**Hand-over after the customer visit: 96-well thermal cycler**

The customer equips teaching and diagnostic labs that amplify DNA on crowded benches. They want a benchtop thermal cycler that runs three groups of 32 wells at separate temperatures, so one run can compare three settings. We expect to sell 4,000 a year.

**Ware**
- 0.2 ml tubes (17° cone, 5.6 mm across at the mouth of its seat, 10 mm deep), loose or in trays, and unskirted or half-skirted 96-well plates. Pitch 9 mm, outline 127.76 x 85.48 mm.
- Flat or domed caps, up to 2 mm different in height.
- Samples of 10 to 100 µl, cycled between 4 and 99 °C, heating at 3 °C/s or more at the peak. Caps must stay dry inside.
- A full set of tubes wants 100 to 300 N pressing it into its seats.

**Bench**
- At most 270 mm wide and 520 mm deep.
- A shelf hangs 450 mm above the bench. The lid must open fully under it, stay where it is left, and not swing out behind the case.
- One person carries it: 10 kg at most.

**Use**
- Gloved users set and start programs at the instrument. Opening, closing and clamping take one hand and no more than 40 N.
- A dropped plate spills about 10 ml. None may reach the electrics. Surfaces are wiped with isopropanol or 70% ethanol.
- Mains 100 to 240 V through an IEC C14 inlet; network, serial and USB ports. IEC 61010-1 applies.

**Money and making**
- Works cost: 900 euros at most.
- We are a small laboratory-instrument maker. Assembly is by hand at benches, and we have no welding shop. Tooling is written off over five years' sales.

## Design

## What the ware, the shelf and the hand ask

Three load cases come out of the brief.

- **Heat.** A block of 32 wells comes to about 19 cm³ of aluminium, 51 g or 46 J/K. Full samples add 32 x 0.1 ml x 4.2 = 13 J/K. At 3 °C/s that takes 59 x 3 = 177 W per block.
- **Pressing.** 100 to 300 N on the caps, over 2 mm of cap height, with at most 40 N at the hand.
- **Space.** The open lid is the tallest state and the one that could reach backwards.

## Fitting screen, cooler and supply into 270 by 520

| Question | Option | Result |
|---|---|---|
| Screen | beside the lid | 183 + 174 = 357 mm wide: too wide |
| | **in front, sloping 35°** | case 240 mm wide |
| Lid | whole top hinges, screen included | front edge 394 mm from a hinge 176 mm up: 570 mm |
| | **short lid behind the screen** | about 410 mm open |
| 24 V supply | behind the cooler | adds its 89 mm to 456: 545 mm deep |
| | **low down, between screen and cooler** | 456 mm deep |
| Pressing | lid pushed down by hand | 216 x 103 / 209 = 106 N at the grip |
| | **cam handle on the lid** | about 20 N |
| Blocks | silver | 0.6 kg, some 600 euros at 1 euro a gram |
| | **aluminium** | stores no more heat per volume |

The fan lies flat under the heat sink and blows up into the fins. A duct closed at the front sends the air out at the back. The control board lies on the floor behind the fan.

## Three temperatures 2 mm apart

The blocks are 34 mm wide at 36 mm spacing, so the 9 mm grid runs on across them and a 2 mm gap parts the zones. Pockets up to 8.5 mm deep between the wells take out metal that would only slow the ramp.

Each block sits on its own 150 W Peltier module. When heating, a module gives its 150 W plus what it pumps from the sink, so only 27 W of pumping is needed for 177 W. Three modules, the 80 W lid heater, the fan (6 W) and the screen (8 W) draw 544 W from a 600 W supply.

Two shoulder screws per block pull with 1.2 kN each: 2,400 N over 2,280 mm² is 1.05 MPa. Six disc springs on each screw hold that pressure while the stack grows and shrinks.

## Pressing 96 caps with one hand

A heated aluminium platen hangs from a carrier on four shoulder screws and is pushed down by four springs of 1.2 mm wire. Their rate is 79,000 x 1.2⁴ / (8 x 8.3³ x 5) = 7.2 N/mm, with 2.5 mm of preload. Flat caps push the platen back about 3.3 mm: 4 x 7.2 x 5.8 = 167 N. Domed caps push it back 5 mm: 216 N. The springs set the load, not the user.

The handle turns a shaft with two cams, whose slots drive the carrier down 5.5 mm over 53° of handle. The worst point needs 119 N x 12.5 mm/rad / 111 mm = 13 N at the grip before friction. I estimate 21 N with it. The slots end 6° past centre, so the load itself keeps the handle down.

Hooks on the same shaft pass under latch blocks on the deck. The pressing force therefore closes through cams, shaft, hooks and deck, and the hinge is spared it.

## A handle that folds itself away

The handle must be up while the lid closes, or the hooks would strike their blocks. If it stayed up on the open lid, it would reach some 60 mm behind the case. A link from an anchor on the fixed hinge shaft turns a crank as the lid moves. The handle is flush with the lid fully open and raised 53° with it nearly shut. A sprung catch joins crank and handle, and an adjustable screw trips it just before the lid lands, so the hand can then push the handle down.

## A lid that stays where it is left

Two slit acetal blocks grip the hinge shaft, each drawn tight by a 162 N spring of 1.6 mm wire. Its rate is 79,000 x 1.6⁴ / (8 x 6.4³ x 3.5) = 70.5 N/mm, with 2.3 mm of preload. The lever from the solid web raises the pull to 162 x 25.25 / 8.25 = 496 N on the shaft. Friction torque is 2 x 2 x 496 N x 5 mm = 9.9 N m times the coefficient, or 2.0 N m at 0.2. The lid's weight is estimated at 1.05 N m, so the brakes hold it down to a coefficient of 0.11. On a shaft more slippery than that, a half-open lid would sink, with its platen at up to 105 °C, onto a hand among the tubes. Springs of 108 N would let it sink from 0.16 down, with only a quarter in hand at 0.2. The lid must be tested before release. Because the handle folds as the lid rises, the grip at first lifts only 124 mm per radian of lid, so raising it takes (1.05 + 2.0) / 0.124 = 25 N, and 40 N if the coefficient reaches 0.39. Gas struts would take room beside the cooler and add parts.

## Ten millilitres on the deck

The deck is a closed pan. The gutter round the plate's nest is 2 mm deep over about 12,600 mm², so it holds 25 ml. A silicone seal closes the gap round the blocks, soft caps cover the screws, plugs shut the latch windows, and a foam strip seals the lip under the screen's bezel.

## What 4,000 a year makes worthwhile

Five years make 20,000 sets, which carries moulds for the visible and intricate pieces. Structure stays in bent sheet, screwed into clinch nuts, as there is no welding.

| Pieces | Material | Process and what it asks |
|---|---|---|
| Covers, bezel, lid shells, handle | PC-ABS V0 | injection moulding; 2.5 mm walls (handle 4), draft |
| Deck | PBT-GF30 V0 | injection moulding; stands alcohol and carries the latches |
| Latch cheeks; crank; clamp frame | acetal; PA6-GF30; PPS-GF40 | injection moulding; cored sections |
| Chassis, duct, display bracket (1 mm), bridge, lid frame (2), carrier (2.5) | galvanised steel | laser and press brake; one thickness each |
| Cams, catch | 420 stainless | laser, hardened; 3 mm flat |
| Anchors, link | galvanised steel | laser; 3 mm flat |
| Sample blocks | 6061-T6 | milling, anodising |
| Heat sink | 6063-T6 | extrusion, then milled seats |
| Platen | A380 | die casting; draft, even wall |
| Shafts; cam rod; link pin | 303; 420; 304 stainless | turning |
| Brakes | acetal | milling; too thick to mould soundly |
| Sleeves | 6063-T6 | sawn tube |
| Skirt, block seal | silicone | rubber moulding |
| Gaskets, ledge seal; lid insulation | foam; silicone | die cutting |
| Screw caps, latch plugs | TPE | injection moulding |
| Platen, brake and catch springs | spring steel | coiling |
| Control board | FR4 | etching, reflow soldering |

Bought: supply, fan, modules, 8-inch touch display, inlet with switch and fuse, ports, sensors, thermal cut-outs, feet and fasteners.

## Order of assembly

1. Fit supply, board, inlet and the network and serial ports to the chassis.
2. Build modules and blocks on the sink, join sink, bridge and duct, and lower the cooler in.
3. Slide the fan in through a side window. Fit seal and deck.
4. Build the lid complete with its hinge shaft, lower the shaft into open keyways in the bridge and screw its ends.
5. Add the top cover with its screen, then the rear panel, base, feet and grille. The base hides the cover's screws.

## Verdicts

| Target | Verdict |
|---|---|
| 270 x 520 mm | met: 240 x 456 |
| Open under 450 mm | met: about 410 |
| Nothing behind the case | met: the lid's rear corner stays some 14 mm inside the back |
| 10 kg | met: about 8.3 kg |
| Three groups of 32; tubes and plates | met for full sets: wells 5.6 mm at the mouth, 17°, 10 mm deep, at 9 mm pitch; the nest leaves 0.3 mm a side round a plate. A few loose tubes: open, see below |
| 3 °C/s; 4 to 99 °C | to be tested |
| Dry caps | to be tested; the platen is set up to 105 °C |
| 100 to 300 N | met for a full set: 167 N flat, 216 N domed |
| Programs set with gloves on | to be tested on the touch display |
| 40 N, one hand | to be tested; estimate 21 N to clamp, 25 N to raise the lid |
| Lid stays put | to be tested; it sinks if friction falls below 0.11 |
| 10 ml spill | room for 25 ml; tightness to be tested |
| Wiping with alcohol | to be tested |
| Mains inlet and ports | met: 100 to 240 V supply, C14 inlet, RJ45 socket, DE-9 serial plug, two USB-A sockets |
| IEC 61010-1 | to be tested; earthed chassis, fuse, cut-outs and V0 covers serve it. The hot platen is within reach under the open lid and needs a hot-surface warning, which isn't in the model yet |
| 900 euros | not costed; aluminium blocks, an extruded sink and bent sheet serve it, but parts, tooling and bench hours must be added up before release |
| No welding | met: pieces are screwed, pressed, snapped, glued, staked or tied |

Still open: a few loose tubes would take the whole load, so they need a tray or empty tubes at the corners. The customer must say whether that will do, and the answer isn't in yet; if not, the platen's load must be made adjustable.

Trade-offs I accept:

- The deck has no trench for fully skirted plates.
- The catch's release screw must be trimmed on every instrument.
- Over an empty block the platen's rim lands on the nest's corner guides with 100 N.

design.py (build123d, millimetres) builds the pieces and their assembly, and ends with product, the parts list, where each made piece names the folder of its shop programs. Its other words: bodies: what moves as one, the first standing still; joins: how the copies of a body hold; joints: a tree, each at 0 in the pose drawn; after: joints that move first; holds_by: the pair that keeps a setting, or hand, or load; loose: taken away before the rest moves; stops: copies that meet at the end of a range; loops: pins that close a linkage; followers: pushed along until they touch; springs: their two ends; cables: drawn only; order: each copy with the way it comes from, and how far; show: about six seconds of the product at work; pushed: stays until it is moved on; in_place: wound, tied or threaded where it sits; yearly: how many are made in a year; spec: the ratings, loads, sizes and flows of such a product. Part 1 of 3:

FILE: design.py
"""Benchtop thermal cycler with three Peltier zones of 32 wells and a heated, cam-clamped lid.

Covers and lid pieces are modelled where they lie with the lid shut; the assembly swings the lid up.
"""
from functools import cache
from math import acos, asin, atan2, cos, degrees, hypot, radians, sin, tan

from build123d import *


# Housing
HALF_WIDTH, TOP, BOTTOM, REAR, SEAM = 120, 210, 8, 227, 163.5
WALL, DRAFT, LEAN = 2.5, 0.6, 0.7
SHOULDER_R, BELLY_R, CHIN_R, REAR_R = 33, 36, 55, 11
SLOPE_ANGLE = 35
SLOPE = Plane((0, -155, 138), (1, 0, 0), (0, -sin(radians(SLOPE_ANGLE)), cos(radians(SLOPE_ANGLE))))  # middle of the bezel's face
NOSE, SEAM_DEPTH, KNEE_R, BEVEL = -92.5, -36, 55, (6, 4)  # on the slope
ARCH_R, MITRE, GRIP_FRONT = 25.5, 56, -55
OPENING_X, OPENING_FRONT, OPENING_REAR = 105.5, -56, 201.5
GRILLE_X, GRILLE_REAR = 69, -125
FEET = [(x, y) for y in (-102, 180) for x in (-88, 88)]
FOOT_D, FOOT_H = 38, 20
SCOOP_Y, SCOOP_LENGTH = 42, 104
TAB_Y, TAB_Z, TAB_FACE = (-25, 200), 157, 113
TONGUE, TONGUE_T, TONGUE_Y, LAP_PLAY, FINGERS_Y = 2.5, 1.1, (-170, 214), 0.2, (-110, -65, 15, 60, 105, 145)  # lap of the seam
SLIT, SLIT_AT, SLIT_TILT = (1.3, 9.5), (-176, 65), 25

# Bezel and display, on the slope
BEZEL_X, BEZEL_LOW, BEZEL_HIGH, BEZEL_R, TRIM = 109.5, -85.5, 83, 28, 4
WINDOW, DISPLAY, DISPLAY_FACE = (164, 124), (183, 141, 7), -5
DISPLAY_SEAT, DISPLAY_FOAM = -4, 1.5
LEDGE_SEAL, LEDGE_SEAL_AT, LEDGE_LIP = (213, 4, 3), 79, -4.5  # foam between the deck's lip and the bezel
FRONT_USB, LAMP = (-99, -26), (-99, 42)
BEZEL_SCREWS = [(x, s) for s in (-52, 64) for x in (-99, 99)]
BRACKET_N = DISPLAY_FACE - DISPLAY[2]

# Rear panel: x, z
PANEL_X, PANEL_LOW, PANEL_HIGH = 108.5, 30, 198
PANEL_SCREWS = [(87, 120), (-69, 53)]
INLET, REAR_USB, SERIAL, NETWORK = (86, 80), (-83, 115), (-85.5, 80), (-85.5, 52)
POCKET, POCKET_SIZE, POCKET_FLOOR, POCKET_RIBS = (-85.5, 110), (34, 23), 213, (-87.5, -78.5)
VENT_X, VENT_PITCH, VENT_COUNT, VENT_W, VENT_ROWS, VENT_BAR = 63, 10.15, 13, 6.6, ((84, 126.5), (39.5, 80.5)), 3.8
EXHAUST, COLLAR = (2, 105.4), (130.5, 45.2)  # round the upper slots

# Mains switch, in the inlet, with depths from the rocker's pivot: in each pole a sprung plunger rides over the knife edge of a see-saw blade
SWITCH_AT, SWITCH_POCKET, ROCKER_W, ROCKER_TILT, TRUNNION = (0, 1, 3.5), (17, 10), 9.6, 9, (2, 12)
POLES, SWITCH_PLAY, STEM_W, STEM_DEPTH, KNIFE_DEPTH = {1: -2.6, 2: 2.6}, 0.1, 4.6, 11, 14
BLADE, BLADE_TILT, BLADE_FORK, BLADE_PRONG = (14, 3, 0.5), 15, 6, (1.2, 4.6)
PLUNGER_D, PLUNGER_LENGTH, PLUNGER_TRAVEL = 2.6, 8, 1
PLUNGER_NOSE = (KNIFE_DEPTH * cos(radians(BLADE_TILT)) - BLADE[2] - PLUNGER_D / 2) / cos(radians(ROCKER_TILT + BLADE_TILT))
PLUNGER_BACK = PLUNGER_NOSE + PLUNGER_D / 2 - PLUNGER_LENGTH
SWITCH_SPRING = dict(wire=0.3, outer=2.5, rate=1, free_length=8, fitted_length=6.3)

# Chassis
SHEET, FLOOR, CHASSIS_X, CHASSIS_TOP, BACK_WALL = 1, FOOT_H + WALL, 106.5, 124, 221
CHASSIS_REAR, CORNER_GAP, CORNER_Y = 216, 0.1, 206
CORNER_SCREWS = [(-1, 50), (-1, 82), (1, 50), (1, 112)]  # side, z
SIDE_WINDOW, SIDE_WINDOW_AT = (150, 56), (75, 72)  # the fan and the hand that plugs in the zones pass here
BRIDGE_T, EAR_X, BRIDGE_FRONT, BRIDGE_REAR = 2, 111, -40, BACK_WALL - SHEET - 0.5
BRIDGE_SCREWS = [(x, y) for y in (-30, 205) for x in (-97, 97)]
DUCT_X, DUCT_FLOOR = 66, 80
SUPPLY, SUPPLY_Y = (152, 89, 41), -68
SUPPLY_SCREWS = [(x, SUPPLY_Y + y) for y in (-35, 20) for x in (-60, 60)]
GRILLE_SCREWS = [(-45, -133), (45, -133)]
BOARD, BOARD_Y, STANDOFF = (160, 96, 1.6), 169, 8
BOARD_HOLES = [(x, y) for y in (-43, 43) for x in (-75, 75)] + [(-34, -43), (2, -43), (-8, 43)]
SOCKETS = {"power": (55, -38), "zone 1": (-52, -42), "zone 2": (-16, -42), "zone 3": (20, -42), "sensor 1": (-64, 42), "sensor 2": (-55, 42), "sensor 3": (-46, 42),
           "sink sensor": (-37, 42), "serial": (-22, 42), "lamp": (29, 42), "sink cut-out": (38.5, 42), "display": (50, 42), "lid": (-73, 31), "fan": (73.5, -12)}  # on the board
EARTH = (92, 150)
FAN, FAN_T, FAN_PITCH, FAN_BORE = 120, 25, 105, 115.6

# Thermal stack
BLOCK_Y, BLOCK_TOP, PITCH = 63, 152, 9
ZONES = (-4 * PITCH, 0, 4 * PITCH)
BLOCK, FLANGE = (34, 70, 12), (80, 3)
WELL_MOUTH, WELL_DEPTH, WELL_CONE = 5.6, 10, 17  # tube 0.2 hole
STAR_D, STAR_SLOT, STAR_DEPTH, STAR_SHALLOW, STAR_WEB = 5.5, 1.5, 8.5, 1.3, 0.8
SENSOR_X, SENSOR_D, SENSOR_DEPTH = 9, 1.5, 12
FOIL, MODULE = 0.2, 4.6
BLOCK_BASE = BLOCK_TOP - BLOCK[2]
SEAT = BLOCK_BASE - MODULE - 2 * FOIL
SINK, SINK_BASE, SEAT_SIZE, SEAT_RELIEF = (156, 140, 10), CHASSIS_TOP + BRIDGE_T, (34.3, 70.3), 6
SINK_TOP = SINK_BASE + SINK[2]
FINS, FIN_PITCH, FIN_H, FIN_ROOT, FIN_TIP = 18, 7.2, 40.5, 2, 1.4
SINK_SCREWS = [(x, BLOCK_Y + y) for y in (-60, 60) for x in (-72, 72)]
CLAMP, CLAMP_TOP = (121, 109), 145
# Two shoulder screws draw each block onto its module with 1.2 kN each, or 1 MPa, and locate it in the sink
CLAMP_PLACES, CLAMP_THREAD, SHOULDER, CLAMP_BORE, MODULE_HOLE, DISC_ROOM = [(0, -2 * PITCH), (0, 2 * PITCH)], 8.2, (7, 20), 7.1, 8, 16
CLAMP_SCREWS = [(x, BLOCK_Y + y) for _, y in CLAMP_PLACES for x in ZONES]
DISC, DISC_CONE, DISC_SQUEEZE, DISC_PAIRS = (14, 7.2, 0.8), 0.3, 0.165, 3  # nested in pairs, the pairs in series: 0.5 of preload travel
PAIR = 2 * DISC[2] + DISC_CONE - DISC_SQUEEZE
DISC_SEAT = BLOCK_BASE - SHOULDER[1] + DISC_PAIRS * PAIR
SINK_SENSOR_AT, SINK_CUT_OUT_AT = (-57, 122), (57, 122)
GASKET_T, GASKET_GAP = 4, 2.8  # the leads lie under the foam
SEAL, SEAL_SQUEEZE = (108, 72), 0.25
BLOCK_CUT_OUT, BLOCK_CUT_OUT_Y = (15, 5.4), BLOCK_Y + 37.8  # under the flange
CABLE_HOLES = [(x, 148) for x in ZONES]
LID_CABLE, CHASSIS_CABLE, TIE_X = (128, 184), (178, 66), -93  # the lid's leads, on the left

# Deck
DECK_X, DECK_FRONT, DECK_REAR, DECK_Z, DECK_RIM = 104.7, -58, 216.5, 151, 198
CHANNEL_X, CHANNEL_Z, TROUGH_Z, LEDGE_Z = 85, 130, 138.5, 191.5
RECESS, RECESS_Z, NEST_Z = (164, 146), 148.5, 150.5
NEST, GUIDE_Z = (128.4, 86.2), 153  # SBS nest, for the 127.76 x 85.48 outline of a tube tray or half-skirted plate; it has no trench for a full skirt
DECK_SCREWS = [(x, BLOCK_Y + y) for x, y in ((-69.5, 0), (69.5, 0), (-18, 62), (18, 62), (-18, -62), (18, -62))]
DECK_THREAD = 6.5
LATCH_R, LATCH_X, LATCH_Y, LATCH_LENGTH = 29.5, 93, BLOCK_Y + 2, 30
LATCH_WINDOW = (LATCH_X - CHANNEL_X + 0.9, LATCH_LENGTH + 0.6)
LATCH_WINDOWS = [(s * (CHANNEL_X + LATCH_X + 0.3) / 2, LATCH_Y) for s in (-1, 1)]
CAP_D, CAP_H, CAP_GRIP = 9.5, 3, 0.4

# Lid: y, z
HINGE, PIVOT = (166, 176), (BLOCK_Y, 176)
LID_OPEN, LID_POSE = 92, 81
LID_X, LID_FRONT, LID_R, LID_Z, LID_REAR, HEEL_X, HEEL_Y = 87, 3, 16, 155, 198.8, 103, 132
ARM_END, ARM_WALL, CHEEK_X = 97, 4, (94, 103)
SKIRT, SKIRT_W, LIP, LIP_W, LIP_SQUEEZE = (156, 114), 9, 3, 1.2, 0.8
LID_CAPS = [(-35, 155), (35, 155)]
LID_SCREWS, LID_BOSS = [(x, BLOCK_Y + y) for y in (-53.7, 53.7) for x in (-60, 60)], 192
PLATEN, PLATEN_FACE, PLATEN_BACK, PLATEN_FLANGE, PAD = (134, 94.5), 160, 163, 1.5, (116, 75)
PLATEN_RIM = GUIDE_Z - 1  # over an empty block the rim lands on the corner guides, so that the springs still hold the handle past centre
DIMPLE_D, DIMPLE_DEPTH = 6.2, 0.5
POSTS = [(x, BLOCK_Y + y) for y in (-2 * PITCH, 2 * PITCH) for x in (-3 * PITCH, 3 * PITCH)]
PLATEN_TRAVEL = 5.8  # an empty block takes up 1 of it (100 N), a 0.2 ml tube 3.3 (170 N), one with a domed cap 5 (215 N)

# Lid mechanism, with angles from the rear over the top about the handle's pivot
SHAFT_D, FLATS, ROD_D, PIN_D, BUSH_D = 10, 7, 5, 4, 12
CRANK_PIN_D, CATCH_PIN_D, PIN_PLAY, TAIL_W = 6, 5, 0.1, 3
FRAME_X, FRAME_Z, FRAME_T = 72.5, 162.5, 2
CAM_X, CAM_T, CRANK_X, LINK_X = 73.7, 3, 76.9, 80.1
HUB_D, CAM_END, HINGE_END, SHAFT_THREAD = 15, 96, EAR_X - 0.5, 11
SHAFT_FIT, ROD_FIT, LINK_PIN_FIT, SLOT_PLAY = 9.98, 4.96, 3.98, 0.06
CLIP_D, CLIP_GROOVE, COLLAR_D, RIVET_HEAD = 4, 0.75, 8, (5.4, 0.7)
LINK_PIN_STEPS = (LINK_X - CAM_X, LINK_X - CAM_X + 3.2, 11.6)  # collar, groove, end
SLEEVE = (13, 10.6, EAR_X - BRIDGE_T - CAM_X - CAM_T)
CAM_R, SLOT_R, PAST_CENTRE = 16, 12, 6
ANCHOR_R, ANCHOR_ANGLE, CRANK_R, LINK = 13.5, 50, 22, 105.5
# The catch lets go 3.4 degrees before the lid is shut, or 0.7 with all play taken up; the ramps of the hooks draw the lid in from 4.4
CATCH_R, CATCH_ANGLE, CATCH_LIFT, CATCH_TAIL, TAIL_ANGLE, CATCH_SPRING_ANGLE = 22, 58, 13.5, 13, 47, 31
HOOK_T, HOOK_START, HOOK_KNEE, HOOK_RAMP = 4.2, 228, 262, 21
STOP_R, STOP_ANGLE, STOP_CLEAR, STOP_HEAD, RELEASE_KEY = 14.5, 182, 3, 7, 6
CARRIER_X, CARRIER_TOP, CARRIER_T, POST_TOP, POST_THREAD = 70, 196, 2.5, 176, 11
PLATEN_SPRING = dict(wire=1.2, outer=9.5, active_coils=5, free_length=20, fitted_length=CARRIER_TOP - CARRIER_T - POST_TOP)
CATCH_SPRING = dict(wire=0.3, outer=2.8, active_coils=5, free_length=7.5, fitted_length=6)
BRAKE_SPRING = dict(wire=1.6, outer=8, active_coils=3.5, free_length=12.3, fitted_length=10)
BRAKE_X, BRAKE_W, BRAKE_R, BRAKE_TOP, BRAKE_SCREW, BRAKE_NOSE = 52, 16, 11.5, 13, 17, 23
BRAKE_SCREWS = [(x, HINGE[0] - BRAKE_SCREW) for x in (-BRAKE_X, BRAKE_X)]
ROD_END, ROD_GROOVE = CAM_X + CAM_T - 0.3, CARRIER_X - CARRIER_T - 1.5
HEATER_T, CUT_OUT_AT, LID_SENSOR_AT = 0.4, (0, BLOCK_Y + 26.5), (0, BLOCK_Y + 19.5)
THREAD_PITCH = {3: 0.5, 4: 0.7, 5: 0.8}
CUT, KEEP = Mode.SUBTRACT, Mode.INTERSECT
UP, DOWN = (Align.CENTER, Align.CENTER, Align.MIN), (Align.CENTER, Align.CENTER, Align.MAX)


def polar(r, angle, about=(0, 0)):
    return about[0] + r * cos(radians(angle)), about[1] + r * sin(radians(angle))


def crank_angle(lid):
    """Where the link holds the crank when the lid is open by so many degrees."""
    u, v = polar(ANCHOR_R, ANCHOR_ANGLE + lid, (HINGE[0] - PIVOT[0], 0))
    d = hypot(u, v)
    return degrees(atan2(v, u) + acos((d * d + CRANK_R**2 - LINK**2) / (2 * d * CRANK_R)))


def rod_height(lift):
    """Height of the cam rod over the pivot when the handle is raised by so many degrees."""
    return SLOT_R / cos(radians(lift - PAST_CENTRE))


HANDLE_LIFT = crank_angle(LID_OPEN) - crank_angle(0)
POSE_LIFT = crank_angle(LID_OPEN) - crank_angle(LID_POSE)
ROD_Z = PIVOT[1] + rod_height(0)
CATCH_PIVOT = polar(CATCH_R, CATCH_ANGLE)
TAIL_SHUT = TAIL_ANGLE - HANDLE_LIFT + CATCH_LIFT
RELEASE_AT = polar((TAIL_W + STOP_HEAD) / 2, TAIL_SHUT - 90, polar(CATCH_TAIL, TAIL_SHUT, polar(CATCH_R, CATCH_ANGLE - HANDLE_LIFT, PIVOT)))
STOP_AT = polar(STOP_R, STOP_ANGLE, HINGE)
FAN_SCREWS = [(x * FAN_PITCH / 2, BLOCK_Y + y * FAN_PITCH / 2) for y in (-1, 1) for x in (-1, 1)]
STACK = (0, BLOCK_Y)
BACK = Plane((0, 0, 0), (-1, 0, 0), (0, 1, 0))  # seen from behind: heights run along +y


def pad(size, start, end, at=(0, 0), r=0, draft=DRAFT, on=Plane.XY):
    """A block (width, length) or a post (diameter) that has its size at height start and narrows toward end."""
    with BuildPart() as block:
        with BuildSketch(Plane(on.from_local_coords((*at, start)), on.x_dir, on.z_dir * (1 if end > start else -1))):
            if not isinstance(size, tuple):
                Circle(size / 2)
            elif r:
                RectangleRounded(*size, r)
            else:
                Rectangle(*size)
        extrude(amount=abs(end - start), taper=draft)
    return block.part


def prism(on, points, start, end, rounds=None, grow=0, draft=0):
    """An outline extruded from start to end; rounds gives the radius at corners by their number."""
    with BuildPart() as block:
        with BuildSketch(on.offset(start)) as outline:
            Polygon(*points, align=None)
            for k, r in (rounds or {}).items():
                fillet(outline.vertices().sort_by_distance((*points[k], 0))[0], r)
            if grow:
                offset(amount=grow, kind=Kind.INTERSECTION)
        extrude(amount=end - start, dir=on.z_dir, taper=draft)
    return block.part


def folded(on, points, thick, start, end):
    """Sheet bent along a middle line, with inside radii of one thickness."""
    with BuildPart() as sheet:
        with BuildSketch(on.offset(start)):
            with BuildLine():
                FilletPolyline(*points, radius=1.5 * thick)
            trace(line_width=thick)
        extrude(amount=end - start, dir=on.z_dir)
    return sheet.part


def tapped(d, start, end, at=(0, 0)):
    """A blind thread, with the drilled hole running on two pitches."""
    return pad(d, start, end, at, draft=0) + pad(d - THREAD_PITCH[d], start, end + (2 if end > start else -2) * THREAD_PITCH[d], at, draft=0)


def notch(at, r):
    """Room for a shaft that is lowered in from above, right across the product."""
    y, z = at
    return prism(Plane.YZ, [(y - r - 1, TOP + 5), (y - r, z - r), (y + r, z - r), (y + r + 1, TOP + 5)], -HALF_WIDTH, HALF_WIDTH, {1: r - 1, 2: r - 1})


def grown(size, by):
    return tuple(s + 2 * by for s in size[:2])


def behind(at):
    return -at[0], at[1]


def on_slope(s, n):
    return tuple(SLOPE.from_local_coords((0, s, n)))[1:]


def slope_meets(n, z):
    """y, z where the plane n above the slope reaches height z."""
    y0, z0 = on_slope(0, n)
    return y0 + (z - z0) / tan(radians(SLOPE_ANGLE)), z


def double_d(d, flats):
    with BuildSketch() as section:
        Circle(d / 2)
        Rectangle(flats, d, mode=KEEP)
    return section.sketch


# ---------------------------------------------------------------- housing


@cache
def hull(inset=0, upward=False):
    """The outer form, smaller by inset all round. Its walls lean in toward the floor, or, for the top cover's inside, upward and forward."""
    lean = -DRAFT if upward else LEAN
    tip_y, tip_z = on_slope(NOSE + inset, -inset)
    chin = (tip_y + (tip_z - BOTTOM - inset) * tan(radians(SLOPE_ANGLE)), BOTTOM + inset)
    rear = [(REAR - inset + (z - SEAM) * tan(radians(lean)), z) for z in (BOTTOM + inset, TOP - inset)]
    side = Plane((HALF_WIDTH - inset, REAR, SEAM), z_dir=(1, -0.002 * upward, -tan(radians(lean))))
    with BuildPart() as body:
        add(prism(Plane.YZ, [(tip_y, tip_z), chin, *rear, slope_meets(-inset, TOP - inset)], 0, HALF_WIDTH + 10, {1: CHIN_R - inset}))
        split(bisect_by=side, keep=Keep.BOTTOM)
        mirror(about=Plane.YZ)
        flanks = lambda: body.edges().filter_by(lambda e: abs(e.center().X) > 100)
        fillet(flanks().filter_by(lambda e: e.center().Z < tip_z), BELLY_R - inset)
        fillet(flanks().group_by(Axis.Z)[-1], SHOULDER_R - inset)
        fillet(body.faces().sort_by(Axis.Y)[-1].edges(), REAR_R - inset)
        face = body.faces().filter_by(Plane(SLOPE.origin, z_dir=SLOPE.z_dir)).sort_by(SortBy.AREA)[-1]
        chamfer(face.edges(), *(b * (1 - inset / 10) for b in BEVEL), reference=face)
    return body.part


@cache
def below_seam():
    return prism(Plane.YZ, [on_slope(NOSE - 90, SEAM_DEPTH), (-300, -60), (300, -60), (300, SEAM), slope_meets(SEAM_DEPTH, SEAM)], -200, 200, {4: KNEE_R})


def lap(play, inside=WALL):
    """The tongue that rises from the base along both flanks; with play, its room in the top cover."""
    front, rear = TONGUE_Y
    flanks = [pad((20, rear - front + 6 * play + 2), 60, TOP, (s * HALF_WIDTH, (front + rear) / 2)) for s in (-1, 1)]
    wall = (hull(WALL - TONGUE_T - play) - hull(inside)) & Pos(0, 0, TONGUE + play) * below_seam()
    return [wall & flank for flank in flanks]


def panel_outline(gap, start=REAR - 7, end=REAR + 5):
    low = PANEL_X - (PANEL_HIGH - PANEL_LOW) * tan(radians(LEAN))
    points = [(-low, PANEL_LOW), (low, PANEL_LOW), (PANEL_X, PANEL_HIGH), (-PANEL_X, PANEL_HIGH)]
    return prism(BACK, points, start, end, {0: 24, 1: 24, 2: 29, 3: 29}, gap)


def grille_outline(gap):
    return pad((2 * (GRILLE_X + gap), 150), 60, 0, (0, GRILLE_REAR + gap - 75), 5)


def arch(low=186):
    """The passage under the handle's grip."""
    x, z = HALF_WIDTH - SHOULDER_R + ARCH_R, TOP - SHOULDER_R + ARCH_R
    return prism(BACK, [(-x, 150), (x, 150), (x, z), (-x, z)], -90, -40, {2: ARCH_R, 3: ARCH_R}) & pad((250, 100), low, TOP, (0, -60), draft=0)


def handle_room(gap):
    """What the lid and handle take out of the top: a plain opening, mitred across the front rim."""
    inner, outer = (polar(r, MITRE, (HALF_WIDTH - SHOULDER_R - gap, TOP - SHOULDER_R)) for r in (ARCH_R - 4, SHOULDER_R + 9))
    mitre = prism(BACK, [inner, outer, behind(outer), behind(inner)], -90, OPENING_FRONT + 1)
    return mitre + pad((2 * (OPENING_X - gap), OPENING_REAR - OPENING_FRONT - gap), TOP + 1, 195, (0, (OPENING_REAR + OPENING_FRONT + gap) / 2))


def bezel_outline(inset, start, end):
    x, low = BEZEL_X - inset, BEZEL_LOW + inset
    return prism(SLOPE, [(-x, low), (x, low), (x, BEZEL_HIGH + 8), (-x, BEZEL_HIGH + 8)], start, end, {0: BEZEL_R - inset, 1: BEZEL_R - inset})


def base_hollows(grow):
    """Seats of the feet and the two hand holds, as pushed in from below."""
    seats = [pad(FOOT_D + 1.5 + 2 * grow, 0, FOOT_H + grow, at) for at in FEET]
    return seats + [pad(grown((90, SCOOP_LENGTH), 1.3 * grow), 0, FOOT_H - 1 + grow, (x, SCOOP_Y), 24 + 1.3 * grow, 35) for x in (-112, 112)]


def air_slots():
    with BuildSketch() as slots:
        with Locations(STACK), GridLocations(FAN_PITCH / 10, 58, 11, 2):  # the outer ends lie under the fan's screws
            SlotOverall(53, 6, rotation=90)
    return slots.sketch


@cache
def lower_shell():
    with BuildPart() as shell:
        add(hull())
        add(below_seam(), mode=KEEP)
        chamfer([e for e in shell.edges() if below_seam().shell().distance_to(e @ 0.5) < 0.01 and below_seam().shell().distance_to(e @ 0.2) < 0.01
                 and hull().shell().distance_to(e @ 0.5) < 0.01], 0.7)
        add(hull(WALL) - base_hollows(WALL), mode=CUT)
        add(base_hollows(0), mode=CUT)
    return shell.part


def side_slit():
    return pad(SLIT, 0, -30, r=0.6, on=Plane((6 - HALF_WIDTH, *SLIT_AT), (0, *polar(1, SLIT_TILT)), (1, 0, 0)), draft=-DRAFT)


def make_base():
    with BuildPart() as base:
        add([lower_shell(), *lap(0)])
        add([panel_outline(0), grille_outline(0), side_slit()], mode=CUT)
        with BuildSketch():
            add(air_slots())
            with Locations(*FEET):
                Circle(3.3)
        extrude(amount=FLOOR, mode=CUT)
    return base.part


def grille_slots():
    return [pad((5, 22), 16, 0, (10 * k, -156), 2.4) for k in range(-5, 6)]  # air inlet


def grille_wells():
    return [pad(9.5, BOTTOM, FLOOR - WALL, at) for at in GRILLE_SCREWS]


def make_grille():
    with BuildPart() as grille:
        add(lower_shell())
        add(grille_outline(-0.4), mode=KEEP)
        add([pad(14, BOTTOM + 1, FLOOR, at) for at in GRILLE_SCREWS])
        add(grille_wells() + grille_slots() + [pad(4.5, FLOOR - WALL, FLOOR, at, draft=0) for at in GRILLE_SCREWS], mode=CUT)
    return grille.part


def cover_tabs():
    return [pad((2.8, 20), 200, TAB_Z - 7, (s * (EAR_X + 1.05), y)) for y in TAB_Y for s in (-1, 1)]


def cover_fingers():
    """They reach down behind the base's tongue, with a lead-in for it."""
    x, (y0, z0), fingers = HALF_WIDTH - WALL - 1.7, on_slope(0, SEAM_DEPTH), []
    for y in FINGERS_Y:
        tip = min(SEAM, z0 + (y - y0) * tan(radians(SLOPE_ANGLE))) - 6
        fingers += [pad((4.6, 1.2), tip, tip + 46, (s * x, y), draft=-DRAFT).split(Plane((s * x, y, tip), z_dir=(-2 * s, 0, 1))) for s in (-1, 1)]
    return fingers


def make_top_cover():
    base = Pos(0, 0, TONGUE + LAP_PLAY) * below_seam() - hull(WALL + LAP_PLAY)
    with BuildPart() as cover:
        add(hull())
        add([hull(WALL, True), below_seam(), *lap(LAP_PLAY, WALL + 1)], mode=CUT)
        add([tab & hull(1) for tab in cover_tabs()] + [(finger & hull(1)) - base for finger in cover_fingers()])
        add([handle_room(0), arch(), bezel_outline(1.5, -6, 5), panel_outline(0)], mode=CUT)
        add([pad(4.5, -EAR_X - 4, EAR_X + 4, (y, TAB_Z), draft=0, on=Plane.YZ) for y in TAB_Y], mode=CUT)
    return cover.part


def panel_hollows():
    return [pad(POCKET_SIZE, REAR, POCKET_FLOOR, behind(POCKET), 6, on=BACK), *[pad(9.5, REAR, BACK_WALL + 2, behind(at), on=BACK) for at in PANEL_SCREWS]]


def make_rear_panel():
    with BuildPart() as panel:
        add(hull() - hull(WALL))
        add(panel_outline(-0.4), mode=KEEP)
        add(pad(grown(POCKET_SIZE, 1.5), REAR - 2, POCKET_FLOOR - 1, behind(POCKET), 7.5, on=BACK))
        add([pad(13, REAR - 2.5, BACK_WALL, behind(at), on=BACK) for at in PANEL_SCREWS])
        add(pad(grown(COLLAR, 1.5), REAR - 2.5, BACK_WALL, behind(EXHAUST), 1.5, on=BACK) - pad(COLLAR, BACK_WALL, REAR, behind(EXHAUST), 0.5, on=BACK))
        add(panel_hollows(), mode=CUT)
        add([pad((1.2, 4), POCKET_FLOOR, REAR - 3, behind((x, POCKET[1] - POCKET_SIZE[1] / 2 + 1.2)), on=BACK) for x in POCKET_RIBS])
        with BuildSketch(BACK.offset(POCKET_FLOOR - 2)):
            for k in range(VENT_COUNT):
                for row, (low, high) in enumerate(VENT_ROWS):
                    middle = (low + high) / 2
                    for a, b in [(low, high)] if (k + row) % 2 else [(low, middle - VENT_BAR / 2), (middle + VENT_BAR / 2, high)]:
                        with Locations((k * VENT_PITCH - VENT_X, (a + b) / 2)):
                            SlotOverall(b - a, VENT_W, rotation=90)
            for at, size, r in ((INLET, (33, 59), 2), (SERIAL, (32, 13), 5), (NETWORK, (17.5, 18.5), 1), (REAR_USB, (15, 7.5), 0.3)):
                with Locations(behind(at)):
                    RectangleRounded(*size, r)
            with Locations(*map(behind, PANEL_SCREWS)):
                Circle(2.25)
        extrude(amount=20, mode=CUT)
    return panel.part


def bezel_hollows():
    return [pad(grown(WINDOW, 3), 0, -3, r=3.5, draft=45), pad((9.4, 17.4), 0, -1.5, FRONT_USB, 1, 0)]


def make_bezel():
    """Built on the slope: x across, y up the slope, z out of the face."""
    with BuildPart() as bezel:
        add(SLOPE.to_local_coords(bezel_outline(0, 0, 1.2) - bezel_outline(TRIM, 0, 1.2) + bezel_outline(1.8, -WALL, 0)))
        split(bisect_by=Plane((0, BEZEL_HIGH + 0.5, 0), z_dir=(0, 1, -0.6)), keep=Keep.BOTTOM)
        add(pad(grown(DISPLAY, 1.8), -WALL, DISPLAY_FACE - 1.5) - pad(grown(DISPLAY, 0.2), -WALL, BRACKET_N, draft=-DRAFT))
        add(pad(grown(WINDOW, 6), -WALL, DISPLAY_SEAT, draft=0))
        add([pad(6.5, -WALL, BRACKET_N, at) for at in BEZEL_SCREWS])
        add([pad(2.4, BRACKET_N, -1.8, at) for at in BEZEL_SCREWS], mode=CUT)
        add(bezel_hollows(), mode=CUT)
        add([pad(WINDOW, 0, DISPLAY_FACE, r=0.5, draft=0), pad((7.5, 15), 0, -WALL, FRONT_USB, 0.3, 0), pad((7, 7), 0, -WALL, LAMP, 0.8, 0)], mode=CUT)
    return bezel.part


def make_display_gasket():
    return pad(DISPLAY[:2], 0, DISPLAY_FOAM, r=1, draft=0) - pad(grown(WINDOW, 1), 0, DISPLAY_FOAM, r=1, draft=0)


def make_ledge_seal():
    return pad(LEDGE_SEAL[:2], 0, LEDGE_SEAL[2], r=1, draft=0)


def deck_room(grow):
    """The air over the deck; grown by the wall, it is the deck's outside."""
    ledge = [(on_slope(BEZEL_HIGH, 0)[0] - 8, 183.8), (-66, LEDGE_Z), (DECK_FRONT, LEDGE_Z)]
    floor = [*ledge, (DECK_FRONT + 1, DECK_Z), (162, DECK_Z), (184, TROUGH_Z), (DECK_REAR - 1, TROUGH_Z), (DECK_REAR, TOP), (ledge[0][0], TOP)]
    channel = [(13, TOP), (13.5, 146), (40, CHANNEL_Z), (90, CHANNEL_Z), (139, DECK_Z - 1), (140, TOP)]
    half = DECK_X + grow + (TOP - CHANNEL_Z) * tan(radians(DRAFT))
    with BuildPart() as room:
        add(prism(Plane.YZ, channel, -HALF_WIDTH, HALF_WIDTH, {2: 25, 3: 40}, grow))
        add(pad((2 * (CHANNEL_X - grow + 0.2), 400), CHANNEL_Z - 5, TOP + 5, STACK), mode=CUT)
        add(prism(Plane.YZ, floor, -HALF_WIDTH, HALF_WIDTH, {1: 25, 2: 4, 3: 3, 4: 10, 6: 3}, grow))
        add(pad((2 * half, 400), TOP, CHANNEL_Z - 5, STACK), mode=KEEP)
        add(pad(grown(RECESS, grow), DECK_Z, RECESS_Z - grow, STACK, 3 + grow))
        add(pad(grown(NEST, -grow), RECESS_Z - grow, NEST_Z - grow, STACK, draft=0), mode=CUT)
    return room.part


def latch_windows():
    """Open from below, up to the curved undersides of the latch blocks, whose noses are rounded for the ramps of the hooks."""
    with BuildPart() as blocks:
        with BuildSketch(Plane.YZ) as section:
            with Locations(PIVOT):
                Circle(LATCH_R)
            with Locations((LATCH_Y, DECK_Z)):
                Rectangle(LATCH_LENGTH, 2.8)
                Rectangle(LATCH_LENGTH, 20, mode=KEEP)
            fillet(section.vertices().group_by(Axis.X)[0].sort_by(Axis.Y)[0], 1)
        extrude(amount=HALF_WIDTH, both=True)
    return [pad(LATCH_WINDOW, CHANNEL_Z - 6, DECK_Z - 1, at) - blocks.part for at in LATCH_WINDOWS]


def ledge_lip(under=WALL):
    """Runs under the bezel's top edge and carries its seal."""
    tip, edge = on_slope(LEDGE_SEAL_AT - LEDGE_SEAL[1] / 2, LEDGE_LIP), on_slope(BEZEL_HIGH, 0)[0] + 1
    root = (edge, tip[1] + (edge - tip[0]) * tan(radians(SLOPE_ANGLE)))
    points = [tip, root, (edge + 0.2, 185.5), (edge + WALL + 0.2, 185.5), (edge + WALL, root[1] + 1.2 - under), (tip[0] + 0.05, tip[1] - under)]
    return prism(Plane.YZ, points, -LEDGE_SEAL[0] / 2, LEDGE_SEAL[0] / 2)


def deck_limit():
    """The deck stays inside the top cover, and under the grip fills its arch."""
    return (hull(WALL + 0.5, True) + (arch(175) & hull(0.3))) & pad((250, 320), CHANNEL_Z - 5, DECK_RIM, (0, on_slope(BEZEL_HIGH, 0)[0] + 161.1), draft=0)


def deck_hollows():
    return [pad((116, 80), NEST_Z, NEST_Z - 1, STACK, 1), notch(HINGE, 9), *[pad(CAP_D, RECESS_Z, SINK_TOP + WALL, at) for at in DECK_SCREWS]]


def make_deck():
    with BuildPart() as deck:
        add(deck_room(WALL))
        add(deck_limit(), mode=KEEP)
        add([pad(CAP_D + 4, RECESS_Z - 1, SINK_TOP, at) for at in DECK_SCREWS])
        add([pad((11, 2), RECESS_Z - 1, SINK_TOP + 1, (x, BLOCK_Y)) for x in (-78.5, 78.5)])
        add(deck_room(0), mode=CUT)
        add(ledge_lip())
        add([pad((LATCH_X - CHANNEL_X + 2, LATCH_LENGTH), PIVOT[1] - LATCH_R, DECK_Z, (s * (CHANNEL_X + LATCH_X - 2) / 2, LATCH_Y)) for s in (-1, 1)])
        add(latch_windows(), mode=CUT)
        with BuildSketch(Plane.XY.offset(RECESS_Z)):  # corner guides
            with Locations(STACK):
                RectangleRounded(*grown(NEST, 2.5), 1)
                Rectangle(*NEST, mode=CUT)
                Rectangle(NEST[0] - 20, 100, mode=CUT)
                Rectangle(140, NEST[1] - 20, mode=CUT)
        extrude(amount=GUIDE_Z - RECESS_Z)
        add(pad(grown(NEST, 1), GUIDE_Z, GUIDE_Z - 1, STACK, draft=45), mode=CUT)
        add(deck_hollows(), mode=CUT)
        add([pad(SEAL, NEST_Z, CLAMP_TOP, STACK, 1.5, 0), *[pad(3.4, SINK_TOP, SINK_TOP + WALL, at, draft=0) for at in DECK_SCREWS]], mode=CUT)
    return deck.part


def make_cap():
    with BuildPart() as cap:
        add(pad(CAP_D + CAP_GRIP, 0, -CAP_H))
        add(pad(CAP_D - 2.4, -CAP_H, -1.2), mode=CUT)
    return cap.part


def make_latch_plug():
    """Shuts the window under a latch block against spills; its flange lies between deck and bridge."""
    high = CHANNEL_Z - SINK_BASE
    with BuildPart() as plug:
        add([pad(grown(LATCH_WINDOW, 1.5), 0, high - WALL, r=1), pad(grown(LATCH_WINDOW, CAP_GRIP / 2), 0, high)])
        add(pad(grown(LATCH_WINDOW, -1.3), 0, high - 1.5, r=0.5), mode=CUT)
    return plug.part


# ---------------------------------------------------------------- chassis


def make_chassis():
    x, top, floor, back = CHASSIS_X - SHEET / 2, CHASSIS_TOP - SHEET / 2, FLOOR + SHEET / 2, BACK_WALL - SHEET / 2
    corner = x + SHEET + CORNER_GAP
    with BuildPart() as chassis:
        add(folded(BACK, [(15 - x, top), (-x, top), (-x, floor), (x, floor), (x, top), (x - 15, top)], SHEET, -142, CHASSIS_REAR))
        add(prism(Plane.YZ, [(-142, 34), (BRIDGE_FRONT, 116), (BRIDGE_FRONT, 130), (-142, 130)], -HALF_WIDTH, HALF_WIDTH), mode=CUT)
        add([pad(SIDE_WINDOW, -HALF_WIDTH, HALF_WIDTH, SIDE_WINDOW_AT, 6, 0, Plane.YZ), pad(16, 0, -HALF_WIDTH, CHASSIS_CABLE, draft=0, on=Plane.YZ)], mode=CUT)
        add([pad(5.4, 0, s * HALF_WIDTH, (CORNER_Y, z), draft=0, on=Plane.YZ) for s, z in CORNER_SCREWS], mode=CUT)
        add(folded(Plane.YZ, [(CHASSIS_REAR, floor), (back, floor), (back, 36)], SHEET, -100, 100))
        add(pad((2 * corner - 3 * SHEET, 96), BACK_WALL - SHEET, BACK_WALL, (0, 84), 3, 0, BACK))
        for s, high in dict(CORNER_SCREWS).items():  # the back wall wraps round the sides and is screwed to them
            flange = folded(Plane.XY, [(0, back), (s * corner, back), (s * corner, CORNER_Y - 8)], SHEET, 42, high + 8)
            add(flange - [pad(4.5, 0, s * HALF_WIDTH, (CORNER_Y, z), draft=0, on=Plane.YZ) for side, z in CORNER_SCREWS if side == s])
        with BuildSketch(BACK.offset(BACK_WALL - SHEET)):
            for at, size, r in (((EXHAUST[0], 104), (127, 42), 3), ((EXHAUST[0], 58.5), (127, 39), 3), (INLET, (28, 54), 1), (POCKET, grown(POCKET_SIZE, 2), 7),
                                (SERIAL, (18, 10), 1), (NETWORK, (15, 16), 0.5)):
                with Locations(behind(at)):
                    RectangleRounded(*size, r)
            with Locations(*map(behind, PANEL_SCREWS)):
                Circle(2.7)
            with Locations(behind(SERIAL)), GridLocations(25, 0, 2, 1):
                Circle(1.6)
        extrude(amount=SHEET, mode=CUT)
        with BuildSketch(Plane.XY.offset(FLOOR)):
            add(air_slots())
            for d, places in ((8.7, FEET), (9.5, FAN_SCREWS), (5.4, GRILLE_SCREWS), (4.5, SUPPLY_SCREWS), (4.2, [(x, BOARD_Y + y) for x, y in BOARD_HOLES]), (4, [EARTH])):
                with Locations(*places):
                    Circle(d / 2)
        extrude(amount=SHEET, mode=CUT)
        add([pad(5.4, CHASSIS_TOP - SHEET, CHASSIS_TOP, at, draft=0) for at in BRIDGE_SCREWS], mode=CUT)
    return chassis.part


def make_bridge():
    x, z = EAR_X - BRIDGE_T / 2, CHASSIS_TOP + BRIDGE_T / 2
    ears = [(BRIDGE_FRONT, 120), (BRIDGE_REAR, 120), (BRIDGE_REAR, 164), (184, 164), (178, 184), (154, 184), (140, 138), (0, 138), (-10, 164), (BRIDGE_FRONT, 164)]
    with BuildPart() as bridge:
        add(folded(BACK, [(-x, 190), (-x, z), (x, z), (x, 190)], BRIDGE_T, BRIDGE_FRONT, BRIDGE_REAR))
        add(prism(Plane.YZ, ears, -HALF_WIDTH, HALF_WIDTH, dict.fromkeys(range(2, 10), 3)), mode=KEEP)
        with BuildSketch(Plane.YZ):  # keyways for the hinge shaft; the cover screws, loaded in shear, have three turns of thread in the ears
            with Locations(HINGE):
                add(double_d(SHAFT_D, FLATS + 0.1))
                Rectangle(FLATS + 0.1, 20, align=(Align.CENTER, Align.MIN))
            with Locations(*[(y, TAB_Z) for y in TAB_Y]):
                Circle(2)
        extrude(amount=HALF_WIDTH, both=True, mode=CUT)
        with BuildSketch(Plane.XY.offset(CHASSIS_TOP)):
            with Locations(STACK):
                RectangleRounded(2 * DUCT_X - 2, SINK[1] + 1, 1)
            for d, places in ((4.5, SINK_SCREWS + BRIDGE_SCREWS), (12, CABLE_HOLES)):
                with Locations(*places):
                    Circle(d / 2)
        extrude(amount=BRIDGE_T, mode=CUT)
    return bridge.part


def make_duct():
    x, top, floor = DUCT_X - SHEET / 2, CHASSIS_TOP - SHEET / 2, DUCT_FLOOR + SHEET / 2
    with BuildPart() as duct:
        add(folded(BACK, [(-x - 14, top), (-x, top), (-x, floor), (x, floor), (x, top), (x + 14, top)], SHEET, -22, BRIDGE_REAR))
        add(pad((4 * DUCT_X, 30), CHASSIS_TOP - 3, CHASSIS_TOP, (0, BRIDGE_REAR), draft=0), mode=CUT)
        add(folded(Plane.YZ, [(-22, floor), (-25, floor), (-25, CHASSIS_TOP - 0.5)], SHEET, 3 - x, x - 3))
        with BuildSketch(Plane.XY.offset(DUCT_FLOOR)):
            for d, places in ((FAN_BORE, [STACK]), (5.4, FAN_SCREWS), (4.5, SINK_SCREWS), (12, CABLE_HOLES)):
                with Locations(*places):
                    Circle(d / 2)
        extrude(amount=CHASSIS_TOP - DUCT_FLOOR, mode=CUT)
    return duct.part


def make_display_bracket():
    """Built on the slope. Its flanges bear behind the top cover's rim, which the bezel overlaps in front."""
    x, z = BEZEL_X, BRACKET_N - SHEET / 2
    with BuildPart() as bracket:
        add(folded(BACK, [(-x, -WALL), (-x, z), (x, z), (x, -WALL)], SHEET, -60, 70))
        add([pad((150, 96), 0, z - 1, (0, 4), 8, 0), pad((11, 20), 0, z - 1, FRONT_USB, 2, 0), pad((10, 10), 0, z - 1, LAMP, 2, 0)], mode=CUT)
        add([pad(3.4, 0, z - 1, at, draft=0) for at in BEZEL_SCREWS], mode=CUT)
    return bracket.part


def make_board():
    with BuildPart() as board:
        with BuildSketch():
            Rectangle(*BOARD[:2])
            with Locations(*BOARD_HOLES):
                Circle(1.6, mode=CUT)
        extrude(amount=BOARD[2])
    return board.part


# ---------------------------------------------------------------- thermal stack


def heat_sink_section():
    with BuildSketch() as section:
        Rectangle(SINK[0], SINK[2], align=(Align.CENTER, Align.MIN))
        Rectangle((FINS - 1) * FIN_PITCH, 2, align=(Align.CENTER, Align.MAX))
        with GridLocations(FIN_PITCH, 0, FINS, 1):
            Polygon((-FIN_ROOT / 2, 0), (-FIN_TIP / 2, -FIN_H), (FIN_TIP / 2, -FIN_H), (FIN_ROOT / 2, 0), align=None)
    return section.sketch


def make_heat_sink():
    """Extruded along y; origin under the middle of its base."""
    with BuildPart() as sink:
        with BuildSketch(Plane.XZ):
            add(heat_sink_section())
        extrude(amount=SINK[1] / 2, both=True)
        with BuildSketch(Plane.XY.offset(SINK[2])):  # a seat for each module, its corners relieved
            with Locations(*[(x, 0) for x in ZONES]):
                Rectangle(*SEAT_SIZE)
                with GridLocations(*SEAT_SIZE, 2, 2):
                    Circle(SEAT_RELIEF / 2)
        extrude(amount=SEAT - SINK_TOP, mode=CUT)
        add([pad(4, SINK[2], 0, (x, y - BLOCK_Y), draft=0) for x, y in SINK_SCREWS], mode=CUT)
        add([tapped(3, SINK[2], SINK[2] - DECK_THREAD, (x, y - BLOCK_Y)) for x, y in DECK_SCREWS], mode=CUT)
        add([pad(d, -FIN_H, end, (x, y - BLOCK_Y), draft=0) for d, end in ((DISC_ROOM, DISC_SEAT - SINK_BASE), (CLAMP_BORE, SINK[2])) for x, y in CLAMP_SCREWS], mode=CUT)
    return sink.part


def star_arms(column, row):
    """The two slots of the pocket between four wells; at the block's rim they run on between the wells."""
    reach = lambda outer: PITCH / 2 + 2 if outer else (PITCH - STAR_WEB - STAR_SLOT) / 2
    x, y = column * PITCH, row * PITCH
    return ((x - reach(column == -1), y), (x + reach(column == 1), y)), ((x, y - reach(row == -3)), (x, y + reach(row == 3)))


def star_depth(column, row):
    """The two pockets over the clamp screws are shallow."""
    return STAR_SHALLOW if (column * PITCH, row * PITCH) in CLAMP_PLACES else STAR_DEPTH


def make_block():
    with BuildPart() as block:
        add([pad(BLOCK[:2], 0, BLOCK[2], r=0.5, draft=0), pad((BLOCK[0], FLANGE[0]), 0, FLANGE[1], r=0.5, draft=0)])
        for depth in (STAR_DEPTH, STAR_SHALLOW):
            with BuildSketch(Plane.XY.offset(BLOCK[2])):
                for column, row in ((c, r) for c in range(-1, 2) for r in range(-3, 4) if star_depth(c, r) == depth):
                    with Locations((column * PITCH, row * PITCH)):
                        Circle(STAR_D / 2)
                    for a, b in star_arms(column, row):
                        SlotCenterPoint(tuple((Vector(a) + Vector(b)) / 2)[:2], b, STAR_SLOT)
            extrude(amount=-depth, mode=CUT)
        add([tapped(5, 0, CLAMP_THREAD, at) for at in CLAMP_PLACES], mode=CUT)
        with GridLocations(PITCH, PITCH, 4, 8):  # tube 0.2 hole
            add(pad(WELL_MOUTH, BLOCK[2], BLOCK[2] - WELL_DEPTH, draft=WELL_CONE / 2), mode=CUT)
        add(pad(SENSOR_D, FLANGE[0] / 2, FLANGE[0] / 2 - SENSOR_DEPTH, (-SENSOR_X, FLANGE[1] / 2), draft=0, on=BACK), mode=CUT)
    return block.part


def make_clamp_frame():
    """Lies on the blocks' flanges, clamped there by the deck through the seal, and presses the gasket on the sink."""
    under, rim = BLOCK_BASE + FLANGE[1], SINK_TOP + GASKET_GAP
    with BuildPart() as frame:
        add(pad(CLAMP, CLAMP_TOP, rim, STACK, 3))
        add(pad(grown(CLAMP, -2), rim, under, STACK, 1), mode=CUT)
        add([pad((1.7, FLANGE[0]), under, under - 3, (x, BLOCK_Y), draft=0) for x in (-54, -18, 18, 54)])  # ribs between and beside the zones
        add(pad((SEAL[0] - 1.4, SEAL[1] - 1.4), under, CLAMP_TOP, STACK, 0.5, 0), mode=CUT)
    return frame.part


def make_gasket():
    with BuildPart() as gasket:
        add(pad(grown(CLAMP, 1), 0, GASKET_T, r=3, draft=0))
        add(pad(grown(CLAMP, -3.3), 0, GASKET_T, r=1, draft=0), mode=CUT)
    return gasket.part


def make_seal():
    with BuildPart() as seal:
        add([pad(grown(SEAL, 4), 0, NEST_Z - WALL - CLAMP_TOP + 0.5, r=4, draft=0), pad(SEAL, 0, NEST_Z - CLAMP_TOP, r=1.5, draft=0)])
        add([pad(grown(BLOCK, -SEAL_SQUEEZE), 0, 6, (x, 0), 0.5, 0) for x in ZONES], mode=CUT)
    return seal.part


# ---------------------------------------------------------------- lid


def lid_form(inset):
    """The lid's body: narrow between the cheeks, wide and round at the hinge."""
    barrel = HINGE[1] - LID_Z
    rear = [(HINGE[0] + barrel * tan(radians(37.5)), LID_Z), (198.2, TOP + 5)]
    with BuildPart() as form:
        add(prism(Plane.YZ, [(0, TOP + 5), (0, LID_Z), *rear], -HALF_WIDTH, HALF_WIDTH, {2: barrel}, -inset))
        add(pad((2 * (LID_X - inset), 300), TOP, LID_Z - 1, (0, LID_FRONT + inset + 150), LID_R - inset), mode=KEEP)
        heel = prism(Plane.YZ, [(ARM_END - 1, TOP + 5), (HEEL_Y, LID_Z + 8), (HEEL_Y + 0.2, LID_Z), *rear], -HALF_WIDTH, HALF_WIDTH, {3: barrel}, -inset)
        add(heel & pad((2 * (HEEL_X - inset), 300), TOP, LID_Z - 1, (0, HINGE[0])))
    return form.part


def lid_wells():
    return [pad(6.5, LID_Z, LID_BOSS - 2, at) for at in LID_SCREWS] + [pad(CAP_D, LID_Z, FRAME_Z - 2, at) for at in LID_CAPS]


def lid_seam():
    """The fine line round the lid's face."""
    outer, inner = (pad((2 * (LID_X - inset), 300), LID_Z, LID_Z + 0.4, (0, LID_FRONT + inset + 150), LID_R - inset, 0) for inset in (1.7, 2.3))
    return (outer - inner) & pad((2 * LID_X, 2 * HEEL_Y), LID_Z, TOP, draft=0)


def make_lid_bottom():
    with BuildPart() as tub:
        add(lid_form(0))
        add(hull(WALL), mode=KEEP)
        add(lid_form(WALL), mode=CUT)
        add([pad(9.4, LID_Z + 1, LID_BOSS, at) for at in LID_SCREWS] + [pad(CAP_D + 4, LID_Z + 1, FRAME_Z, at) for at in LID_CAPS])
        add([pad((2, 16), LID_Z + 1, FRAME_Z, (x, 134)) for x in (-64, 0, 64)])
        add([*lid_wells(), lid_seam()], mode=CUT)
        add(pad(RELEASE_KEY, CAM_X, CHEEK_X[0], RELEASE_AT, draft=0, on=Plane.YZ), mode=CUT)  # for the release screw's key, behind the cheek
        add([pad(3.2, LID_BOSS - 2, LID_BOSS, at, draft=0) for at in LID_SCREWS] + [pad(4.5, FRAME_Z - 2, FRAME_Z, at, draft=0) for at in LID_CAPS], mode=CUT)
        add([pad(grown(SKIRT, 1.2 - SKIRT_W), LID_Z, LID_Z + WALL, STACK, 4.2, 0), notch(PIVOT, 9), notch(HINGE, 11)], mode=CUT)
    return tub.part

def lid_plan(gap):
    x, wing = LID_X + gap, OPENING_X - 0.9
    right = [(x, LID_FRONT - gap), (x, ARM_END + 3.3), (wing, ARM_END + 3.3), (wing, LID_REAR)]
    return prism(Plane.XY, right + [behind(p) for p in right[::-1]], 195, TOP + 1, {0: LID_R + gap, 7: LID_R + gap, 1: 0.8, 6: 0.8, 3: 2, 4: 2})


def make_lid_top():
    with BuildPart() as top:
        add(hull() - hull(WALL))
        add(lid_plan(0), mode=KEEP)
        add([pad(6.4, TOP - WALL, LID_BOSS, at) for at in LID_SCREWS])
        add([pad((1.5, 176), TOP - WALL, TOP - WALL - 5, (x, 97)) for x in (-60, -40, -13, 13, 40, 60)])  # ribs
        add([pad(2.4, LID_BOSS, TOP - WALL, at) for at in LID_SCREWS], mode=CUT)
    return top.part


def cheek_outline(start, end, grow=0, draft=0):
    y, z = PIVOT
    points = [(y - 94, z + 32), (y - 31, z - 43), (y + 33.2, z - 43), (ARM_END, z + 32)]
    return prism(Plane.YZ, points, start, end, {1: 42, 2: 36}, grow, draft)


def cheek_wall():
    """The section of the handle's right outer wall, thinning downward."""
    x, taper = CHEEK_X[1], 75 * tan(radians(DRAFT))
    return prism(Plane.XZ, [(x - 3.2, 205), (x - 3.2 + taper, 130), (x - taper, 130), (x, 205)], -120, 60)


PIVOT_FACE = CHEEK_X[1] - (205 - PIVOT[1]) * tan(radians(DRAFT))


def thumb_rest():
    return pad((96, 16), TOP, TOP - 0.8, (0, -32), 4, 60)


def make_handle():
    with BuildPart() as handle:
        add(hull() - hull(ARM_WALL))
        add(handle_room(0.5), mode=KEEP)
        split(bisect_by=Plane.XZ.offset(-ARM_END))
        add([arch(), pad((2 * LID_X + 11, 150), TOP - 7, TOP, (0, LID_FRONT - 5.5 + 75), LID_R + 5.5, 35)], mode=CUT)
        add([pad((204, 40), TOP, 190, (0, GRIP_FRONT - 20), 16, -DRAFT), pad((240, 20), TOP, 190, (0, GRIP_FRONT - 19), draft=-DRAFT)], mode=CUT)
        add([thumb_rest(), pad((98, 14), TOP - ARM_WALL, TOP - ARM_WALL + 1.2, (0, -17), 4, 55)], mode=CUT)  # finger grips
        wall = cheek_wall() & cheek_outline(0, HALF_WIDTH) & hull(1)
        add([wall, mirror(wall, Plane.YZ, mode=Mode.PRIVATE)])
        with Locations(*[Plane((s * (PIVOT_FACE + 0.1), *PIVOT), z_dir=(s, 0, 0)) for s in (-1, 1)]):
            CounterSinkHole(1.7, 3.9, 5, 90)
    return handle.part


def make_right_cheek():
    """The inner half of a cheek: it carries the hub and the hook, whose straight ramp draws the lid down until its arc lies under the latch block."""
    x, r = CHEEK_X[0], LATCH_R + 0.1 + HOOK_T / 2
    arc = [polar(r, a, PIVOT) for a in (HOOK_START, (HOOK_START + HOOK_KNEE) / 2, HOOK_KNEE)]
    with BuildPart() as cheek:
        add(cheek_outline(x, CHEEK_X[1], 0, 1))
        add(hull(ARM_WALL), mode=KEEP)
        add(cheek_outline(x + WALL, CHEEK_X[1], -2, -1), mode=CUT)
        add(pad(HUB_D, x + 1, CHEEK_X[1], PIVOT, on=Plane.YZ))
        add(cheek_wall() + pad((30, 200), 120, TOP, (CHEEK_X[1] + 14, 30), draft=0), mode=CUT)
        add([pad(HUB_D + 1.5, x, LINK_X, PIVOT, on=Plane.YZ), pad(HUB_D, LINK_X, CAM_X + CAM_T, PIVOT, on=Plane.YZ)])
        with BuildSketch(Plane.YZ.offset(x)):
            SlotArc(Wire([Edge.make_three_point_arc(*arc), Edge.make_line(arc[2], polar(HOOK_RAMP, HOOK_KNEE + 90, arc[2]))]), HOOK_T)
            with Locations(polar(21, HOOK_START, PIVOT)):
                Rectangle(24, 2.5, rotation=HOOK_START)
        extrude(amount=LID_X + 0.3 - x, taper=DRAFT)
        with BuildSketch(Plane.YZ.offset(CAM_END + 0.3)):
            with Locations(PIVOT):
                add(double_d(SHAFT_D, FLATS))
        extrude(amount=-25, taper=-0.55, mode=CUT)
        add(pad(3.4, x, CHEEK_X[1], PIVOT, draft=0, on=Plane.YZ), mode=CUT)
    return cheek.part


def make_left_cheek():
    return mirror(make_right_cheek(), Plane.YZ)


def make_skirt():
    """Its thin lip flares out and bends on the deck under 10 to 15 N."""
    inner, floor, tip = grown(SKIRT, -SKIRT_W), LID_Z + WALL, RECESS_Z - LIP_SQUEEZE
    with BuildPart() as skirt:
        add([pad(SKIRT, tip, tip + LIP, STACK, 12, 45), pad(grown(SKIRT, -LIP), tip + LIP, LID_Z, STACK, 12 - LIP, 0)])
        add(pad(grown(inner, 1.2), LID_Z, floor + 1.5, STACK, 4.2, 0))
        add([pad(size, floor, floor + 1.5, STACK, 1, 0) for size in ((100, inner[1] + 5), (inner[0] + 5, 70))])  # catches behind the window's edge
        add([pad(inner, tip, floor + 2, STACK, 3, 0), pad(grown(SKIRT, -LIP_W), tip, tip + LIP, STACK, 12 - LIP_W, 45)], mode=CUT)
    return skirt.part
